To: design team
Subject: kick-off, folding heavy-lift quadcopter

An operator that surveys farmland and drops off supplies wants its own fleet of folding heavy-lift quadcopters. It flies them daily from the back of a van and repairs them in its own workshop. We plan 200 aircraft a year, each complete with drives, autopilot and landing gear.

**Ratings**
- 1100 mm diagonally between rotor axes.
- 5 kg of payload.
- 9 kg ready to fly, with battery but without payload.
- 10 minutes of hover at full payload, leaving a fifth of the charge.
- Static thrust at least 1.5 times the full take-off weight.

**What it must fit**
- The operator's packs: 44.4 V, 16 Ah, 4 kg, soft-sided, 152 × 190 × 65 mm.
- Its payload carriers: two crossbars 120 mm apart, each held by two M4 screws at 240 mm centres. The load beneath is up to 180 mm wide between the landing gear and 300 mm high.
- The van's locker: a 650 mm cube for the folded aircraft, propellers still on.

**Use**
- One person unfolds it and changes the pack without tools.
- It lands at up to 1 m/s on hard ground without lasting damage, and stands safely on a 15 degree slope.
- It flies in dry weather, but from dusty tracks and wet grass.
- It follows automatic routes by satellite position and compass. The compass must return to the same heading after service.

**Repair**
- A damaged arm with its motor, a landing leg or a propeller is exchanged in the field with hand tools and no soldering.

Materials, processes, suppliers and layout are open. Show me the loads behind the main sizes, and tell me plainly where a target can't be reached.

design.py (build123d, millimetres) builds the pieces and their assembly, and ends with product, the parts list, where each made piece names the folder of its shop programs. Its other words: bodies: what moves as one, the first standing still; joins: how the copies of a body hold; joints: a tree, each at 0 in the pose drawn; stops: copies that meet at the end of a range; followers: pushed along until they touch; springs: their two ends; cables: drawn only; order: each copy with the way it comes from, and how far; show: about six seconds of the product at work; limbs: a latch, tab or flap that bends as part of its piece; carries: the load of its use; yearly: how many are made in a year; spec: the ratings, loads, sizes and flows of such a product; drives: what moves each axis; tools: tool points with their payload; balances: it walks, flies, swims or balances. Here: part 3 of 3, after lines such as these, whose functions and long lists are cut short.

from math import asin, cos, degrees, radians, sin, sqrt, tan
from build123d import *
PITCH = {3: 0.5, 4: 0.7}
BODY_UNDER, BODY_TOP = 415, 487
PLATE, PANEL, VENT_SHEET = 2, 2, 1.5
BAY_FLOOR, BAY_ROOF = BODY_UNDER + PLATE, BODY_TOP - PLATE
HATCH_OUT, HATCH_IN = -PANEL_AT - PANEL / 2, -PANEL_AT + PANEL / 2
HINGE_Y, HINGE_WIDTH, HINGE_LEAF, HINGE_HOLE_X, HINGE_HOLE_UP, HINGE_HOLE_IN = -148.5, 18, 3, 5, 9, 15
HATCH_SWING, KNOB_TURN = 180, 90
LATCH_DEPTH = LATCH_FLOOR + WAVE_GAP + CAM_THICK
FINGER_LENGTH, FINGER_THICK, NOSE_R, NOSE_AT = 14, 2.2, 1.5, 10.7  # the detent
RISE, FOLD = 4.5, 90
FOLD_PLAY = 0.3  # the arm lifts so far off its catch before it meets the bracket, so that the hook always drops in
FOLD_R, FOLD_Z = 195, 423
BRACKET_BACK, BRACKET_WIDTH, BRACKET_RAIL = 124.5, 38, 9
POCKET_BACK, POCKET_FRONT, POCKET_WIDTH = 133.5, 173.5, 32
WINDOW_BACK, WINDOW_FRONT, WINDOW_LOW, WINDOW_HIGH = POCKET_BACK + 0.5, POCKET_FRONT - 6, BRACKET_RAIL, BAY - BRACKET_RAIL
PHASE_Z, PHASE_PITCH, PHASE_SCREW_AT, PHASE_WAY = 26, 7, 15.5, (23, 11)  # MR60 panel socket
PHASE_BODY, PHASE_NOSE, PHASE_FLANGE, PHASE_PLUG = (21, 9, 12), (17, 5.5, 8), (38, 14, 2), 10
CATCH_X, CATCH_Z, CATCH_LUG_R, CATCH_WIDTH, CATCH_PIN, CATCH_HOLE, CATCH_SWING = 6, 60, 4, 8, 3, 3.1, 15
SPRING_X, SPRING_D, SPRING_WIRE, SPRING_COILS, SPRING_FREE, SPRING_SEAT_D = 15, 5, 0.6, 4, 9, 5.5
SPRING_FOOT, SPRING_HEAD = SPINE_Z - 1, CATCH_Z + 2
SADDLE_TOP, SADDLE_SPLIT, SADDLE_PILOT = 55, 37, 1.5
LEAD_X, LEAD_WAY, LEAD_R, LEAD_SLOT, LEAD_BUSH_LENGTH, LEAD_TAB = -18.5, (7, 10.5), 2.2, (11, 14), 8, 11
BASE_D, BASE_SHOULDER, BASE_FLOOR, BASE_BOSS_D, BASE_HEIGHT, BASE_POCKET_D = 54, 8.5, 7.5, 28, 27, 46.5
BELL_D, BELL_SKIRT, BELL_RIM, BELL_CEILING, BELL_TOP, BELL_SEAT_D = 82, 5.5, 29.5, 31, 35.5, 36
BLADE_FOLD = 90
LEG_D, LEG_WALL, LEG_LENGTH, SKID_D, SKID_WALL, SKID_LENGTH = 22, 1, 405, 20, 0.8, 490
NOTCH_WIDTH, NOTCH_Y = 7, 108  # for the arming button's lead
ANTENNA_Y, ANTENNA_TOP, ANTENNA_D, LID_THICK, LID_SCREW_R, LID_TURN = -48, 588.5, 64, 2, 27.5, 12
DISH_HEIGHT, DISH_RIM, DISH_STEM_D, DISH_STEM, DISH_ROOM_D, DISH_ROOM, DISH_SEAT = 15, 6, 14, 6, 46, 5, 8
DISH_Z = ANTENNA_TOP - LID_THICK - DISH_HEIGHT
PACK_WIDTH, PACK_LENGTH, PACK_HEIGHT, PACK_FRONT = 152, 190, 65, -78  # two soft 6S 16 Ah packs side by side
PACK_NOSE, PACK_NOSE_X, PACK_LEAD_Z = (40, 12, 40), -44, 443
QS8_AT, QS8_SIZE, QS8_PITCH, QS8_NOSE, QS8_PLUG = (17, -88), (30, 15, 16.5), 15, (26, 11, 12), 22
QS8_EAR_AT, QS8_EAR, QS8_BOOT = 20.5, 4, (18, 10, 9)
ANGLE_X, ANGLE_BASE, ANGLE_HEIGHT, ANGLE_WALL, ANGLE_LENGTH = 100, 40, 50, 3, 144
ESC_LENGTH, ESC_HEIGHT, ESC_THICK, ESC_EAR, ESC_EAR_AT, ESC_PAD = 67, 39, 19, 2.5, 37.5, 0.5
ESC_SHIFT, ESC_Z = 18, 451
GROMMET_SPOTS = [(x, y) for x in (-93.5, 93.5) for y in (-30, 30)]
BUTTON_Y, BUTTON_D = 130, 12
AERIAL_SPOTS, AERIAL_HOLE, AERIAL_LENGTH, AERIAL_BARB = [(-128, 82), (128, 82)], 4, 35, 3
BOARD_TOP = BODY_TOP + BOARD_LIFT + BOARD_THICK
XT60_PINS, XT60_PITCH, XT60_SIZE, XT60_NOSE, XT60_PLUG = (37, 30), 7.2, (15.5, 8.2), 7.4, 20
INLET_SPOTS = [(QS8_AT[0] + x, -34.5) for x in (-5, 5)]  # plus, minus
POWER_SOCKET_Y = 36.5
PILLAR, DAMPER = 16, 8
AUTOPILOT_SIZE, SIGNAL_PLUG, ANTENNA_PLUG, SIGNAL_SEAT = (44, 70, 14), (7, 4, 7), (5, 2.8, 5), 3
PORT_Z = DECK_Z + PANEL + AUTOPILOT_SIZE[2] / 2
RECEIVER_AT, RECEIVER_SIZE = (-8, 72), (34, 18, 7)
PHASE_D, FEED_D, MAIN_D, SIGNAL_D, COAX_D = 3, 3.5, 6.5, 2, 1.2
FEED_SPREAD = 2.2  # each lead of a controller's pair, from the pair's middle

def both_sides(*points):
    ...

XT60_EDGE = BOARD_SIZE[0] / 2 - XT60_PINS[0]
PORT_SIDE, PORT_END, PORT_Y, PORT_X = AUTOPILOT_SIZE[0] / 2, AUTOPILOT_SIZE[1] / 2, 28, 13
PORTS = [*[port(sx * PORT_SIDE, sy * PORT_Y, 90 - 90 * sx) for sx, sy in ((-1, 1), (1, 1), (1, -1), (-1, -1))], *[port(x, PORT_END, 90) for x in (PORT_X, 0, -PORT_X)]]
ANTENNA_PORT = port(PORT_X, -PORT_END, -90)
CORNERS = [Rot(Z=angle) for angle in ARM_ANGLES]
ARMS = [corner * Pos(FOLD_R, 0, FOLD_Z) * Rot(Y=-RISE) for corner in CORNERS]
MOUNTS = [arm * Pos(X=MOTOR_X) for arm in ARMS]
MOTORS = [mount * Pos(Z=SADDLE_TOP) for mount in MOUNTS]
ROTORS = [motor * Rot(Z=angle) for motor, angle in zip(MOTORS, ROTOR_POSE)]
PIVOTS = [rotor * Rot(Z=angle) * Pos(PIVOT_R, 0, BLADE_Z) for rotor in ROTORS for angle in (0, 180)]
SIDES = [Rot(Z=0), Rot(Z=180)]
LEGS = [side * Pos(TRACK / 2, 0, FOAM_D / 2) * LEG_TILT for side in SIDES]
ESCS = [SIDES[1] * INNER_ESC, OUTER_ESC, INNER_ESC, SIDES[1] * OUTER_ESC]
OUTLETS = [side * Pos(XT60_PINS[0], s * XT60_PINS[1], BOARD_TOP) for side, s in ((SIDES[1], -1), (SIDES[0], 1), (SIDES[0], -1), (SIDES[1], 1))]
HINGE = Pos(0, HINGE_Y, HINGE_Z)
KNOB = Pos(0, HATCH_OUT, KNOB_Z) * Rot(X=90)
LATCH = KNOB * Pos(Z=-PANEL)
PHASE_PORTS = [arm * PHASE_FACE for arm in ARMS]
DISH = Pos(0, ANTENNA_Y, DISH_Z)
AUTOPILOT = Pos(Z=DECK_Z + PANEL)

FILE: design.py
# ---------------------------------------------------------------- product

ALUMINIUM, LAMINATE, STAINLESS = "aluminium 6061-T6", "phenolic laminate", "stainless steel 303"
PROFILE_ALLOY, GEAR_ALLOY = "aluminium 6063-T6", "aluminium 7075-T6"
CARBON, BLACK, GREY_ANODISED, BLACK_ANODISED = "#2b3133 plastic", "#1f2327 plastic", "#2b3133 anodised", "#1c1e21 anodised"
MOTOR = "frameless outrunner motor 7216 95KV 36N42P 44.4 V 23 A, rated 2 N m"
PLATE_SCREW = "ISO7380 M3x8 with thread lock patch"
HINGE_NAME = "stop hinge 18 mm, opens 180 degrees"
X, Y, Z = Vector(1, 0, 0), Vector(0, 1, 0), Vector(0, 0, 1)
WORLD = Location()
FOLD_RANGE = [-FOLD_PLAY, FOLD - FOLD_PLAY]


def made(folder, material, finish, *threads):
    return {"folder": folder, "material": material, "finish": finish, **({"threads": list(threads)} if threads else {})}


def bought(name, material, finish, grams, *threads):
    return {"bought": name, "material": material, "finish": finish, "grams": grams, **({"threads": list(threads)} if threads else {})}


def thread(d, start, end, male=False):
    return {"male": male, "d": d, "pitch": PITCH[d], "from": start, "to": end}


def at(frame, x=0.0, y=0.0, z=0.0):
    return list((frame * Pos(x, y, z)).position)


def way(frame, *direction):
    return list(((frame * Pos(Vector(*direction))).position - frame.position).normalized())


def names(piece, count, group=0):
    """The group-th set of so many copies of a piece."""
    return [f"{piece}-{group * count + i + 1}" for i in range(count)]


def one(piece, k):
    """Arm k's or leg k's copy of a piece; a lower-case piece is silver in front and black behind."""
    return f"{piece}-{k + 1}" if piece[0].isupper() else f"{('Front', 'Rear')[k // 2]} {piece}-{k % 2 + 1}"


def blades(k):
    return names(("Anticlockwise blade", "Clockwise blade")[k % 2], 2, k // 2)


def put(copies, frame=None, direction=Z, travel=30, **more):
    step = {"put": [copies] if isinstance(copies, str) else copies, **more}
    return {**step, "from": way(frame, direction), "travel": travel} if frame else step


def cable(d, colour, *points):
    """points: body, frame, place in that frame, heading."""
    return {"d": d, "finish": f"{colour} rubber", "through": [[body, at(frame, *place), way(frame, *heading)] for body, frame, place, heading in points]}


pieces = {
    "Bottom plate": made("bottom_plate", ALUMINIUM, GREY_ANODISED),
    "Top plate": made("top_plate", ALUMINIUM, "#3a4443 anodised"),
    "Slotted panel": made("slotted_panel", ALUMINIUM, GREY_ANODISED),
    "Hatch": made("hatch", LAMINATE, BLACK),
    "Battery guide": made("battery_guide", LAMINATE, CARBON),
    "Autopilot tray": made("autopilot_tray", LAMINATE, CARBON),
    "Front corner bracket": made("corner_bracket", ALUMINIUM, "aluminium"),
    "Rear corner bracket": made("corner_bracket", ALUMINIUM, BLACK_ANODISED),
    "Back liner": made("back_liner", "rubber EPDM", "black rubber"),
    "Side liner": made("side_liner", "rubber EPDM", "black rubber"),
    "Plate spacer": made("plate_spacer", ALUMINIUM, "aluminium"),
    "Canopy": made("canopy", "ASA", "#293139 plastic"),
    "Hatch stop": made("hatch_stop", "PA12", BLACK),
    "Latch plate": made("latch_plate", "PA12", BLACK),
    "Knob": made("knob", ALUMINIUM, "aluminium"),
    "Cam": made("cam", "stainless steel 304", "stainless steel"),
    "Arm socket": made("arm_socket", ALUMINIUM, BLACK_ANODISED),
    "Fold bush": made("fold_bush", "phosphor bronze", "bronze"),
    "Fold pin": made("fold_pin", "stainless steel 420", "stainless steel"),
    "Catch": made("catch", ALUMINIUM, BLACK_ANODISED),
    "Catch spring": made("catch_spring", "stainless steel 304", "stainless steel"),
    "Arm tube": made("arm_tube", PROFILE_ALLOY, "#20272b anodised"),
    "Front motor saddle": made("motor_saddle", ALUMINIUM, "aluminium"),
    "Rear motor saddle": made("motor_saddle", ALUMINIUM, BLACK_ANODISED),
    "Lead bush": made("lead_bush", "rubber EPDM", "black rubber"),
    "Front mount cap": made("mount_cap", ALUMINIUM, "aluminium"),
    "Rear mount cap": made("mount_cap", ALUMINIUM, BLACK_ANODISED),
    "End cap": made("end_cap", "ASA", BLACK),
    "Motor base": made("motor_base", ALUMINIUM, BLACK_ANODISED),
    "Motor bell": made("motor_bell", ALUMINIUM, BLACK_ANODISED),
    "Motor shaft": made("motor_shaft", STAINLESS, "stainless steel"),
    "Outer spacer": made("outer_spacer", ALUMINIUM, "aluminium"),
    "Inner spacer": made("inner_spacer", STAINLESS, "stainless steel"),
    "End washer": made("end_washer", STAINLESS, "stainless steel"),
    "Hub": made("hub", ALUMINIUM, BLACK_ANODISED),
    "Hub plate": made("hub_plate", ALUMINIUM, BLACK_ANODISED),
    "Anticlockwise blade": made("anticlockwise_blade", "PA6-GF30", "#23282e plastic"),
    "Clockwise blade": made("clockwise_blade", "PA6-GF30", "#23282e plastic"),
    "Blade sleeve": made("blade_sleeve", STAINLESS, "stainless steel"),
    "Blade washer": made("blade_washer", "acetal (POM)", BLACK),
    "Leg bracket": made("leg_bracket", ALUMINIUM, BLACK_ANODISED),
    "Knee": made("knee", ALUMINIUM, BLACK_ANODISED),
    "Leg": made("leg", GEAR_ALLOY, GREY_ANODISED),
    "Skid": made("skid", GEAR_ALLOY, GREY_ANODISED),
    "Tee": made("tee", ALUMINIUM, BLACK_ANODISED),
    "Foam sleeve": made("foam_sleeve", "foam", "black rubber"),
    "Skid plug": made("skid_plug", "rubber EPDM", "black rubber"),
    "Controller angle": made("controller_angle", PROFILE_ALLOY, "aluminium"),
    "Pack clamp": made("pack_clamp", PROFILE_ALLOY, "aluminium"),
    "Pack liner": made("pack_liner", "PET", BLACK),
    "Pack buffer": made("pack_buffer", "foam", "black rubber"),
    "Distribution board": made("distribution_board", "FR4", "green"),
    "Antenna foot": made("antenna_foot", ALUMINIUM, "aluminium"),
    "Antenna post": made("antenna_post", ALUMINIUM, "aluminium"),
    "Antenna dish": made("antenna_dish", ALUMINIUM, "aluminium"),
    "Antenna lid": made("antenna_lid", "acetal (POM)", "#9a9ca3 plastic"),
    **{name: {"bought": size} for name, size in {
        "Bottom screw": PLATE_SCREW, "Top screw": PLATE_SCREW, "Canopy screw": "ISO7380 M3x10", "Hatch stop screw": "TAPPING 2.9x9.5",
        "Hinge screw": "ISO7380 M3x5", "Sill screw": "ISO10642 M3x6", "Cam screw": "ISO7380 M4x6", "Fold jam nut": "ISO4035 M4", "Fold nut": "ISO10511 M4", "Phase screw": "ISO7380 M3x6",
        "Socket screw": "ISO4762 M3x10", "Motor screw": "ISO4762 M4x55", "Bearing outer ring": "BEARING 6901", "Bearing inner ring": "BEARING 6901",
        "Shaft screw": "ISO10642 M3x8", "Hub screw": "ISO4762 M3x10", "Blade nut": "ISO10511 M4",
        "Leg bolt": "ISO7380 M4x16", "Leg screw": "ISO4762 M3x10", "Tee screw": "ISO4762 M3x10", "Payload nut": "CLINCH M4", "Clamp nut": "CLINCH M4",
        "Controller screw": "ISO7380 M3x6", "Battery socket screw": "ISO10642 M3x6", "Board screw": "ISO10642 M3x16",
        "Damper screw": "ISO7380 M3x6", "Foot screw": "ISO10642 M3x6"}.items()},
    "Blade screw": {"bought": "ISO7380 M4x20", "finish": "stainless steel"},
    "Lid screw": {"bought": "ISO7380 M3x8", "finish": "stainless steel"},
    "Dish screw": bought("cone point set screw ISO 4027 M3 x 4", STAINLESS, "stainless steel", 0.2, thread(3, [0, 0, 4.4], [0, 0, 1.5], True)),
    "Thumb screw": bought("knurled thumb screw DIN 464 M4 x 8", STAINLESS, "stainless steel", 8, thread(4, [0, 0, 0], [0, 0, -8], True)),
    "Catch pin": bought("slotted spring pin ISO 8752 3 x 16, stainless", "stainless steel 420", "stainless steel", 0.5),
    "Tube pin": bought("slotted spring pin ISO 8752 3 x 24, blackened", "spring steel", "blackened steel", 0.8),
    "Post pin": bought("slotted spring pin ISO 8752 2 x 10, stainless", "stainless steel 420", "stainless steel", 0.2),
    "Disc spring pack": bought("four nested disc springs 12 x 4.2 x 0.6, free 2.8, 2330 N at 2.48 mm", "spring steel", "blackened steel", 1.9),
    "Wave washer": bought("light wave washer 8.4 x 16 x 0.2, 25 N at 0.6 mm", "spring steel", "steel", 0.2),
    "Stator": bought(MOTOR, "copper", "copper", 150),
    "Magnet ring": bought(MOTOR, "steel", "steel", 78),
    "Fixed leaf": bought(HINGE_NAME, "aluminium", BLACK_ANODISED, 3, *[thread(3, [x, y, HINGE_LEAF / 2], [x, y, -HINGE_LEAF / 2]) for x, y in both_sides((HINGE_HOLE_X, HINGE_HOLE_IN))]),
    "Moving leaf": bought(HINGE_NAME, "aluminium", BLACK_ANODISED, 2, *[thread(3, [x, HATCH_OUT - HINGE_Y, z], [x, HATCH_OUT - HINGE_Y - HINGE_LEAF, z]) for x, z in both_sides((HINGE_HOLE_X, HINGE_HOLE_UP))]),
    "Speed controller": bought("sensorless brushless speed controller 60 A HV, 22 to 52 V", "aluminium", BLACK_ANODISED, 74),
    "Thermal pad": bought("thermal pad 0.5 mm", "silicone", "grey rubber", 3),
    "Battery": bought("lithium polymer battery 12S 44.4 V 16 Ah, two soft 6S packs in one sleeve, with balance protection, 150 A fuse and thermistor", "PVC", "#30343a plastic", 4000),
    "Clamp pad": bought("self-adhesive foam pad 40 x 20 x 5", "foam", "black rubber", 0.5),
    "Battery socket": bought("QS8 panel socket 110 A, 180 A peak, with angled boot", "PA6", "#e8a013 plastic", 22,
                             *[thread(3, [x, 0, PLATE], [x, 0, PLATE + QS8_EAR]) for x in (-QS8_EAR_AT, QS8_EAR_AT)]),
    "Battery plug": bought("QS8-S anti-spark plug 110 A, 180 A peak", "PA6", "#e8a013 plastic", 20),
    "Outlet": bought("XT60PW-F board socket 30 A, 60 A peak", "PA6", "#e8a013 plastic", 4),
    "Controller plug": bought("XT60 plug 30 A, 60 A peak", "PA6", "#e8a013 plastic", 4),
    "Power socket": bought("JST GH 6-pin board socket with its plug", "PA6", "white plastic", 0.5),
    "Signal plug": bought("JST GH plug", "PA6", "white plastic", 0.2),
    "Antenna plug": bought("JST SH 4-pin plug", "PA6", "white plastic", 0.1),
    "Phase socket": bought("MR60 keyed 3-pole panel socket 30 A, 60 A peak", "PA6", "#e8a013 plastic", 4),
    "Phase plug": bought("MR60 keyed 3-pole plug 30 A, 60 A peak", "PA6", "#e8a013 plastic", 4),
    "Grommet": bought("rubber grommet 22 x 18", "rubber EPDM", "black rubber", 1.5),
    "Arming button": bought("self-adhesive safety push button 12 mm, 5 V", "PA6", BLACK, 2),
    "Aerial": bought("snap-in whip aerial 2.4 GHz on 1.2 mm coax with U.FL plug, 4 mm hole", "PA6", BLACK, 1.5),
    "Board post": bought("nylon spacer 6 x 3.2 x 5", "PA6", "white plastic", 0.1),
    "Pillar": bought("hexagon pillar M3 x 16, tapped through", "aluminium", "aluminium", 0.9, thread(3, [0, 0, 0], [0, 0, PILLAR])),
    "Damper": bought("silicone bobbin mount 8 x 8, M3", "silicone", "#3f7fc4 rubber", 1.3, thread(3, [0, 0, 0], [0, 0, -6], True), thread(3, [0, 0, DAMPER], [0, 0, DAMPER - 5])),
    "Autopilot": bought("autopilot with gyroscopes, accelerometers and barometer, 5 V 2.5 W", "ABS", "#d9631e plastic", 45),
    "Receiver": bought("diversity radio receiver 2.4 GHz with telemetry, 5 V 0.5 W", "ABS", BLACK, 6),
    "Positioning module": bought("GNSS and compass module with patch antenna, CAN bus, 5 V 0.3 W", "FR4", "#b9a37a plastic", 12),
}

bodies = {"frame": ["Bottom plate-1"],
          "hatch": ["Hatch-1", "Moving leaf-1", "Latch plate-1", "Wave washer-1", *names("Hatch stop", 2), *names("Hatch stop screw", 4), *names("Hinge screw", 2)],
          "knob": ["Knob-1", "Cam-1", "Cam screw-1"]}
joints = [{"name": "hatch", "type": "hinge", "on": "frame", "moves": "hatch", "at": at(HINGE), "axis": [1, 0, 0], "range": [0, HATCH_SWING],
           "after": {"knob": KNOB_TURN}, "holds_by": ["Cam-1", "Top plate-1"]},
          {"name": "knob", "type": "hinge", "on": "hatch", "moves": "knob", "at": at(KNOB), "axis": [0, 1, 0], "range": [0, KNOB_TURN], "holds_by": ["Wave washer-1", "Cam-1"]}]
limbs = [{"name": "detent", "of": "Latch plate-1", "box": [[-FINGER_LENGTH, -NOSE_AT - FINGER_THICK - 0.2, -LATCH_DEPTH - 0.2], [NOSE_R + 0.2, NOSE_R - NOSE_AT + 0.2, -0.2]],
          "at": at(LATCH, -FINGER_LENGTH, -NOSE_AT - FINGER_THICK / 2, -LATCH_DEPTH / 2), "axis": [0, 1, 0], "range": [0, 4]}]
followers = [{"joint": "detent", "between": ["detent", "Cam-1"], "toward": -1}]
stops = [{"joint": "hatch", "at": 0, "between": ["Hatch stop-1", "Front corner bracket-2"]},
         {"joint": "hatch", "at": HATCH_SWING, "between": ["Moving leaf-1", "Fixed leaf-1"]},
         *[{"joint": "knob", "at": end, "between": ["Cam-1", "Latch plate-1"]} for end in (0, KNOB_TURN)]]
joins = [["Antenna post-1", "Antenna foot-1", "glue"], ["Post pin-1", "Antenna foot-1", "press"], ["Power socket-1", "Distribution board-1", "solder"],
         ["Latch plate-1", "Hatch-1", "glue"], ["Clamp nut-1", "Bottom plate-1", "press"], *[[aerial, "Bottom plate-1", "snap"] for aerial in names("Aerial", 2)],
         *[[buffer, spacer, "press"] for buffer, spacer in zip(names("Pack buffer", 2), names("Plate spacer", 2))],
         ["Positioning module-1", "Antenna dish-1", "glue"], ["Autopilot-1", "Autopilot tray-1", "glue"], ["Receiver-1", "Top plate-1", "glue"],
         ["Arming button-1", "Top plate-1", "glue"], ["Clamp pad-1", "Pack clamp-1", "glue"], ["Pack liner-1", "Bottom plate-1", "glue"],
         ["Battery plug-1", "Battery socket-1", "press"],
         *[[one(plug, k), one(socket, k), "press"] for plug, socket in (("Controller plug", "Outlet"), ("Phase plug", "Phase socket")) for k in range(len(ARMS))],
         *[[plug, "Autopilot-1", "press"] for plug in (*names("Signal plug", len(PORTS)), "Antenna plug-1")]]
LINERS = ["Back liner-1", "Side liner-1", "Back liner-2", "Side liner-2"]
springs, drives, bracket_steps, arm_steps, arm_groups, propeller_steps = [], [], [], [], [], []

for k, (arm, motor, rotor) in enumerate(zip(ARMS, MOTORS, ROTORS)):
    n, own = k + 1, lambda piece: one(piece, k)
    outer_rings, inner_rings, spacers, bushes = (names(piece, 2, k) for piece in ("Bearing outer ring", "Bearing inner ring", "Inner spacer", "Fold bush"))
    washers, bracket_name = names("Blade washer", 4, k), own("corner bracket")
    bodies[f"arm {n}"] = [*map(own, ("Arm socket", "Catch pin", "Catch spring", "Socket screw", "Arm tube", "motor saddle", "Lead bush", "mount cap", "End cap", "Motor base",
                                     "Stator", "Outer spacer", "Tube pin", "Phase socket", "Phase plug")), *bushes, *outer_rings, *names("Motor screw", 4, k), *names("Phase screw", 2, k)]
    bodies[f"catch {n}"] = [own("Catch")]
    bodies[f"rotor {n}"] = [*map(own, ("Motor bell", "Magnet ring", "Motor shaft", "End washer", "Shaft screw", "Hub", "Hub plate")), *inner_rings, *spacers, *washers,
                            *names("Hub screw", 4, k), *names("Blade sleeve", 2, k), *names("Blade screw", 2, k), *names("Blade nut", 2, k)]
    joints += [
        {"name": f"fold {n}", "type": "hinge", "on": "frame", "moves": f"arm {n}", "at": at(arm), "axis": way(arm, Y), "range": FOLD_RANGE,
         "after": {f"catch {n}": CATCH_SWING, f"blade {n}a": BLADE_FOLD, f"blade {n}b": -BLADE_FOLD}, "holds_by": [own("Catch"), bracket_name]},
        {"name": f"catch {n}", "type": "hinge", "on": f"arm {n}", "moves": f"catch {n}", "at": at(arm, CATCH_X, 0, CATCH_Z), "axis": way(arm, Y), "range": [0, CATCH_SWING]},
        {"name": f"rotor {n}", "type": "hinge", "on": f"arm {n}", "moves": f"rotor {n}", "at": at(motor, z=BELL_TOP), "axis": way(motor, Z)}]
    stops += [{"joint": f"fold {n}", "at": end, "between": [own("Arm socket"), bracket_name]} for end in FOLD_RANGE]
    stops += [{"joint": f"catch {n}", "at": end, "between": [own("Catch"), own("Arm socket")]} for end in (0, CATCH_SWING)]
    for i, blade_name in enumerate(blades(k)):
        name = f"blade {n}{'ab'[i]}"
        bodies[name] = [blade_name]
        joints.append({"name": name, "type": "hinge", "on": f"rotor {n}", "moves": name, "at": at(PIVOTS[2 * k + i]), "axis": way(rotor, Z),
                       "range": [-BLADE_FOLD, BLADE_FOLD], "holds_by": [washers[2 * i + 1], blade_name]})
        stops += [{"joint": name, "at": end, "between": [blade_name, own("Hub")]} for end in (-BLADE_FOLD, BLADE_FOLD)]
    springs.append({"copy": own("Catch spring"), "from": [f"arm {n}", at(arm, SPRING_X, 0, SPRING_FOOT)], "to": [f"catch {n}", at(arm, SPRING_X, 0, SPRING_HEAD)]})
    # 95 rpm/V is 0.1 N m/A: 20 A rated; at the peak 23 A, 3700 rpm and 69 N of thrust (28 A and 4100 rpm for seconds on a full pack)
    drives.append({"joint": f"rotor {n}", "by": [own("Stator"), own("Magnet ring")], "rated": 2, "peak": 2.3, "speed": 3700 * 6, "brake": False})
    joins += [[own(a), own(b), how] for a, b, how in (
        ("Catch pin", "Arm socket", "press"), ("Tube pin", "Arm socket", "press"), ("Arm tube", "Arm socket", "glue"), ("Arm tube", "motor saddle", "glue"), ("Arm tube", "mount cap", "glue"),
        ("End cap", "Arm tube", "glue"), ("Stator", "Motor base", "glue"), ("Magnet ring", "Motor bell", "glue"), ("Motor shaft", "Motor bell", "press"),
        ("Shaft screw", "Motor shaft", "glue"), ("Lead bush", "motor saddle", "press"))]
    joins += [[copy, own(host), "press"] for group, host in ((bushes, "Arm socket"), (outer_rings, "Motor base"), (inner_rings, "Motor shaft")) for copy in group]
    joins += [[own("Outlet"), "Distribution board-1", "solder"], [LINERS[k], bracket_name, "glue"]]
    arm_groups += [
        {"group": f"bell {n}", "steps": [put(own("Motor bell")), put(own("Magnet ring"), motor, -Z), put(own("Motor shaft"), motor, Z, 40), put(spacers[1], motor, -Z, 40)]},
        {"group": f"motor {n}", "steps": [
            put(own("Motor base")), put([outer_rings[1], inner_rings[1]], motor, -Z), put(own("Outer spacer"), motor, -Z), put(spacers[0], motor, -Z),
            put([outer_rings[0], inner_rings[0]], motor, -Z), put(own("Stator"), motor), put(f"@bell {n}", motor), put(own("End washer"), motor, -Z), put(own("Shaft screw"), motor, -Z)]},
        # The stator's leads are drawn through the tube and soldered to the phase socket on the bench
        {"group": f"arm {n}", "steps": [
            put(own("Arm socket")), put(bushes[0], arm, -Y), put(bushes[1], arm, Y), put(own("Arm tube"), arm, X, 50), put(own("Socket screw"), arm, Y), put(own("Tube pin"), arm, Y),
            put(own("motor saddle"), arm), put(own("Lead bush"), arm), put(f"@motor {n}", arm), put(own("mount cap"), arm, -Z, 40), put(names("Motor screw", 4, k), arm, -Z, 70),
            put(own("End cap"), arm, X), put(own("Phase socket"), arm, -X), put(names("Phase screw", 2, k), arm, -X), put(own("Phase plug"), arm, -X)]}]
    bracket_steps += [{"group": f"corner {n}", "steps": [put(bracket_name), put(LINERS[k], CORNERS[k], (-X, Y)[k % 2])]}, put(f"@corner {n}", WORLD)]
    # The phase plug reaches out of the bracket on its loop, and is mated before the arm is pinned, or later with the arm folded
    arm_steps += [put(f"@arm {n}", arm, X, 40), put(own("Fold pin"), arm, Y, 50), *[put(own(piece), arm, -Y, 12) for piece in ("Disc spring pack", "Fold jam nut", "Fold nut")],
                  put(own("Catch spring"), arm), put(own("Catch"), WORLD), put(own("Catch pin"), arm, Y, 20)]
    # Blades are paired within 0.1 g, and each propeller is balanced on a mandrel through its pilot bore before it goes on
    propeller_steps += [
        {"group": f"propeller {n}", "steps": [
            put(own("Hub")), *[put(copies_, rotor) for copies_ in (names("Blade sleeve", 2, k), washers[::2], blades(k), washers[1::2], own("Hub plate"), names("Blade screw", 2, k))],
            put(names("Blade nut", 2, k), rotor, -Z)]},
        put(f"@propeller {n}", rotor), put(names("Hub screw", 4, k), rotor)]

gear_steps, controller_steps = [], []

for k, (side, leg) in enumerate(zip(SIDES, LEGS)):
    own = lambda piece: one(piece, k)
    sleeves, plugs = names("Foam sleeve", 2, k), names("Skid plug", 2, k)
    joins += [[own("Leg"), own("Leg bracket"), "clamp"], [own("Leg"), own("Tee"), "clamp"], [own("Skid"), own("Tee"), "glue"],
              *[[copy, own("Skid"), "press"] for copy in sleeves + plugs], *[[nut, own("Controller angle"), "press"] for nut in names("Payload nut", 2, k)]]
    controller_steps += [
        {"group": f"controllers {k + 1}", "steps": [
            put(own("Controller angle")), put(names("Payload nut", 2, k), WORLD),
            *[put(copies_, ESCS[i]) for i in ((1, 2), (0, 3))[k] for copies_ in (one("Thermal pad", i), one("Speed controller", i), names("Controller screw", 2, i))]]},
        put(f"@controllers {k + 1}", WORLD), put(names("Knee", 2, k), side, X, 45), put(own("Leg bracket"), WORLD, -Z), put(names("Leg bolt", 4, k), WORLD, -Z, 18)]
    gear_steps += [{"group": f"leg {k + 1}", "steps": [
        put(own("Tee")), put(own("Skid"), leg, Y, SKID_LENGTH), put(own("Leg"), leg, Z, 40), put(names("Tee screw", 2, k), leg, X),
        *[put(copy, leg, end, 120) for pair in (plugs, sleeves) for copy, end in zip(pair, (Y, -Y))]]},
        put(f"@leg {k + 1}", leg, -Z, 40), put(own("Leg screw"), leg, Y, 20)]

HATCH_OPEN = {"aside": {copy: [0, -200, -100] for copy in (*bodies["hatch"], *bodies["knob"], "detent")}}
order = [
    put("Bottom plate-1"), put(["Clamp nut-1", *names("Aerial", 2)], WORLD, -Z), put("Pack liner-1", WORLD),
    *controller_steps, *bracket_steps, put(names("Plate spacer", 2), WORLD), put(names("Bottom screw", 18), WORLD, -Z), put(names("Pack buffer", 2), WORLD, Z, 80),
    {"group": "hatch", "steps": [
        put("Hatch-1"), put([*names("Hatch stop", 2), "Latch plate-1"], WORLD, Y), put(names("Hatch stop screw", 4), WORLD, -Y), put("Knob-1", WORLD, -Y),
        *[put(copy, WORLD, Y) for copy in ("Wave washer-1", "Cam-1", "Cam screw-1")],
        put(["Fixed leaf-1", "Moving leaf-1"], WORLD, -Y), put(names("Hinge screw", 2), WORLD, Y)]},
    put("@hatch", WORLD, -Y), put(names("Sill screw", 2), WORLD, Z, 20), put(names("Slotted panel", 3) + names("Battery guide", 2), WORLD, Z, 80),
    {"group": "board", "steps": [put("Distribution board-1"), put([*names("Outlet", 4), "Power socket-1"], WORLD)]},
    {"group": "deck", "steps": [
        put("Top plate-1"), put([*names("Grommet", 4), "Battery socket-1", "Arming button-1", "Antenna foot-1", "Receiver-1", *names("Board post", 4)], WORLD),
        put("Antenna post-1", WORLD), put("Post pin-1", WORLD, -X, 12),
        put("@board", WORLD), put(names("Battery socket screw", 2) + names("Foot screw", 2) + names("Board screw", 4), WORLD, -Z),
        *[put(copies_, WORLD) for copies_ in (names("Pillar", 4), names("Damper", 4), "Autopilot tray-1", names("Damper screw", 4), "Autopilot-1")]]},
    put("@deck", WORLD), put(names("Top screw", 22), WORLD),
    *gear_steps, *arm_groups, *arm_steps,
    *[put(one("Controller plug", k), outlet, X, 12) for k, outlet in enumerate(OUTLETS)],
    *[put(one("Signal plug", k), place, Z, 5) for k, place in enumerate(PORTS)], put("Antenna plug-1", ANTENNA_PORT, Z, 5),
    put("Canopy-1", WORLD, Z, 100), put(names("Canopy screw", 4), WORLD), put("Antenna dish-1", WORLD), put("Dish screw-1", DISH, X, 8),
    *[put(copies_, WORLD) for copies_ in ("Positioning module-1", "Antenna lid-1", names("Lid screw", 2))],
    *propeller_steps,
    {"group": "clamp", "steps": [put("Pack clamp-1"), put("Clamp pad-1", WORLD, Y)]},
    put("Battery-1", WORLD, -Y, 270, **HATCH_OPEN), put("@clamp", WORLD, -Y, 80, **HATCH_OPEN),
    put("Thumb screw-1", path=[[0, 0, 10], [0, -80, 0]], **HATCH_OPEN), put("Battery plug-1", path=[[0, 0, -14], [0, -80, 0]], **HATCH_OPEN),
]

# Rails and leads
#   5 V, 3 A: the board's 2 A fuse and step-down converter, power lead (with voltage and current signals), autopilot; from it receiver and positioning module.
#   Each speed controller takes its throttle from the autopilot by a signal lead. The arming button, on the safety input, cuts all four throttles.
#   The receiver's two aerials hang under the body, each on its coax.
ESC_MIDDLE, ESC_END = ESC_PAD + ESC_THICK / 2, ESC_LENGTH / 2
LOOP_BACK, LOOP_FRONT, LOOP_LOW, LOOP_HIGH, LOOP_R = POCKET_BACK + 4, POCKET_FRONT - 8.5, BAY_FLOOR + 2, BAY_FLOOR + WINDOW_HIGH - 4.5, 9.5
cables = []
for k, (corner, arm, mount, port_) in enumerate(zip(CORNERS, ARMS, MOUNTS, PHASE_PORTS)):
    side, inner, body = SIDES[k in (0, 3)], k % 2 == 0, f"arm {k + 1}"
    x, ahead = (ANGLE_X - ESC_MIDDLE, 1) if inner else (ANGLE_X + ANGLE_WALL + ESC_MIDDLE, -1)
    for lane in (-1, 0, 1):
        y, pin_z = 3.3 * lane, PHASE_Z + PHASE_PITCH * lane
        if inner:  # in through the back window, else through the side window
            entry = [((LOOP_BACK - LOOP_R, y, LOOP_HIGH), X), ((LOOP_BACK, y, LOOP_HIGH - LOOP_R), -Z)]
        else:
            entry = [((LOOP_BACK + 5 + 1.1 * y, BRACKET_WIDTH / 2, LOOP_HIGH - 2), (0.3, -1, 0)), ((LOOP_BACK + 5 + y, y, LOOP_HIGH - 21), (-0.15, 0, -1))]
        loop = [((LOOP_BACK, y, LOOP_LOW + LOOP_R), -Z), ((LOOP_BACK + LOOP_R, y, LOOP_LOW), X), ((LOOP_FRONT - LOOP_R, y, LOOP_LOW), X), ((LOOP_FRONT, y, LOOP_LOW + LOOP_R), Z),
                ((LOOP_FRONT, y, FOLD_Z + pin_z - 1.5 - LOOP_R), Z)]
        cables.append(cable(PHASE_D, "black",
                            ("frame", side, (x - ahead * y, ahead * (ESC_SHIFT + ESC_END), ESC_Z + 14), (0, ahead, 0)), *[("frame", corner, *point) for point in entry + loop],
                            (body, port_, (PHASE_PITCH * lane, 0, PHASE_FLANGE[2] + PHASE_PLUG), -Z)))
        cables.append(cable(PHASE_D, "black",
                            (body, port_, (PHASE_PITCH * lane, 0, -PHASE_BODY[2]), -Z), (body, arm, (70, y, 35), X), (body, mount, (LEAD_X - 12, y, 35), X),
                            (body, mount, (LEAD_X, y, SADDLE_TOP - LEAD_BUSH_LENGTH), Z), (body, mount, (LEAD_X, y, SADDLE_TOP + BASE_SHOULDER - 3), Z)))
    back, hole_x, plug_end, pin_z = -ahead * (ESC_END - ESC_SHIFT), GROMMET_SPOTS[3][0], XT60_PINS[0] + XT60_EDGE + XT60_PLUG, BOARD_TOP + XT60_SIZE[1] / 2
    for colour, lane in (("red", -1), ("black", 1)):  # red goes to the outlet's plus pin; an outer controller's pair makes half a twist on its way up
        y = -ahead * XT60_PINS[1] - lane * XT60_PITCH / 2
        riser = -ahead * (XT60_PINS[1] + 1.5)
        way_up = riser - FEED_SPREAD * lane
        bend = (x, way_up) if inner else (x + 1.5 * FEED_SPREAD * lane, (riser + way_up) / 2)
        cables.append(cable(FEED_D, colour,
                            ("frame", side, (x, back, ESC_Z - 9 - 3 * lane), (0, -ahead, 0)), ("frame", side, (*bend, ESC_Z + 8), Z),
                            ("frame", side, (hole_x - 2, way_up, BAY_ROOF + 1), (-0.3 if inner else -0.9, 0, 1)), ("frame", side, (plug_end, y, pin_z), -X)))
    cables.append(cable(SIGNAL_D, "white",
                        ("frame", side, (x + 5 * ahead, back, ESC_Z + 7), (0, -ahead, 0)), ("frame", side, (x + 5 * ahead, -ahead * 26.2, ESC_Z + 19), (0 if inner else -0.5, 0, 1)),
                        ("frame", side, (hole_x + 3.5, -ahead * 26.2, BAY_ROOF + 1), (-0.5, 0, 1)), ("frame", side, (62, -ahead * PORT_Y, 513), (-1, 0, 0.7)),
                        ("frame", side, (PORT_SIDE + SIGNAL_PLUG[2] - SIGNAL_SEAT, -ahead * PORT_Y, PORT_Z), -X)))
# The main leads run as a close pair, low on the plate, so that their field at the compass is small
MAIN_Z, MAIN_R = BOARD_TOP + MAIN_D / 2, 3 * MAIN_D
for colour, lane, inlet in zip(("red", "black"), (-1, 1), INLET_SPOTS):
    pair, pin, turn_y = lane * (MAIN_D + 0.2) / 2, QS8_AT[0] + lane * QS8_PITCH / 2, QS8_AT[1] - MAIN_R
    cables.append(cable(MAIN_D, colour,
                        ("frame", WORLD, (QS8_AT[0] + pair, QS8_AT[1] + QS8_SIZE[1] / 2 + QS8_BOOT[1], MAIN_Z), Y), ("frame", WORLD, (QS8_AT[0] + pair, ANTENNA_Y - 4, MAIN_Z), Y),
                        ("frame", WORLD, (*inlet, MAIN_Z), (0.15 * lane, 1, 0))))
    start, low, radius = PACK_NOSE_X + PACK_NOSE[0] / 4 - pair, BAY_ROOF - QS8_PLUG - MAIN_R, MAIN_R + abs(pair) + pair
    cables.append(cable(MAIN_D, colour,  # the pack's own leads
                        ("frame", WORLD, (start, PACK_FRONT - PACK_NOSE[1], low), -Y), ("frame", WORLD, (start, turn_y, low), -Y),
                        ("frame", WORLD, (start + radius, turn_y - radius, low), X), ("frame", WORLD, (pin, turn_y, low), Y),
                        ("frame", WORLD, (pin, QS8_AT[1], BAY_ROOF - QS8_PLUG), Z)))
for lane, (x, y) in zip((-1, 1), AERIAL_SPOTS):
    cables.append(cable(COAX_D, "black",
                        ("frame", WORLD, (RECEIVER_AT[0] + lane * RECEIVER_SIZE[0] / 2, RECEIVER_AT[1] + 5, BODY_TOP + 3), lane * X),
                        ("frame", WORLD, (lane * 88, 44, BODY_TOP + 7), (lane, -1, 0)), ("frame", WORLD, (lane * 97.5, 35, BAY_ROOF + 1), -Z),
                        ("frame", WORLD, (lane * 108, 46, BAY_ROOF - 9), (lane, 1, 0)), ("frame", WORLD, (x, y - 6, BAY_FLOOR + 36), (0, 0.4, -1)),
                        ("frame", WORLD, (x, y, BAY_FLOOR + AERIAL_BARB), -Z)))
PLUG_END = PORT_END + SIGNAL_PLUG[2] - SIGNAL_SEAT
cables += [
    # The antenna's loop lets dish and canopy be lifted far enough to unplug it; its plug passes slot and post
    cable(SIGNAL_D, "black", ("frame", WORLD, (0, ANTENNA_Y, DISH_Z + DISH_HEIGHT - DISH_ROOM), -Z), ("frame", WORLD, (0, ANTENNA_Y, PORT_Z + 11), -Z),
          ("frame", WORLD, (10, ANTENNA_Y, PORT_Z + 1), X), ("frame", WORLD, (36, -44, PORT_Z), X), ("frame", WORLD, (47, -54, 524), -Y), ("frame", WORLD, (29, -65, 522), -X),
          ("frame", WORLD, (PORT_X, -51, 524), (0, 1, 0.2)), ("frame", AUTOPILOT * ANTENNA_PORT, (0, 0, ANTENNA_PLUG[2]), -Z)),
    cable(SIGNAL_D, "black", ("frame", WORLD, (RECEIVER_AT[0] + RECEIVER_SIZE[0] / 2, RECEIVER_AT[1] - 2, BODY_TOP + 4), X), ("frame", WORLD, (24, 66, 508), (0, -0.4, 1)),
          ("frame", WORLD, (PORT_X, PLUG_END, PORT_Z), -Y)),
    cable(3, "red", ("frame", WORLD, (0, POWER_SOCKET_Y + 3, BOARD_TOP + 2), Y), ("frame", WORLD, (0, 56, 511), Z), ("frame", WORLD, (0, PLUG_END, PORT_Z), -Y)),
    # The arming button's lead lies on the plate, and the canopy's notch comes down over it
    cable(SIGNAL_D, "black", ("frame", WORLD, (0, BUTTON_Y - BUTTON_D / 2, BODY_TOP + 2), -Y), ("frame", WORLD, (0, NOTCH_Y, BODY_TOP + 2), -Y),
          ("frame", WORLD, (-4, 84, 503), (-0.2, -1, 0.7)), ("frame", WORLD, (-PORT_X, PLUG_END, PORT_Z), -Y)),
]

every = lambda joint, value: {f"{joint} {n}": value for n in range(1, 5)}
spin = lambda turns: {f"rotor {k + 1}": 360 * turns * (-1) ** k for k in range(4)}
product = {
    "name": "Folding heavy-lift quadcopter, 1100 mm",
    "yearly": 200,
    "pieces": pieces, "bodies": bodies, "joins": joins, "joints": joints, "stops": stops, "limbs": limbs, "followers": followers,
    "springs": springs, "drives": drives, "cables": cables, "order": order,
    "balances": True,
    "tools": [{"on": "Bottom plate-1", "at": [0, 0, BODY_UNDER], "payload_kg": 5}],
    "carries": [{"on": names("Payload nut", 4), "newtons": 50}],
    "show": [
        {"move": spin(5), "seconds": 3, "steady": True},
        {"move": {f"blade {n}{half}": way_ * BLADE_FOLD for n in range(1, 5) for half, way_ in (("a", 1), ("b", -1))}, "seconds": 1},
        {"move": {**every("catch", CATCH_SWING), "knob": KNOB_TURN}, "seconds": 0.4},
        {"move": {**every("fold", FOLD_RANGE[1]), "hatch": HATCH_SWING}, "seconds": 1.6},
    ],
    "spec": {"grams": 9000, "size": [None, None, 590], "volts": 44.4,
             "loads": [{"on": "Motor bell-1", "newtons": 70, "way": way(MOTORS[0], Z), "at": at(MOTORS[0], z=BELL_TOP)}]},
}
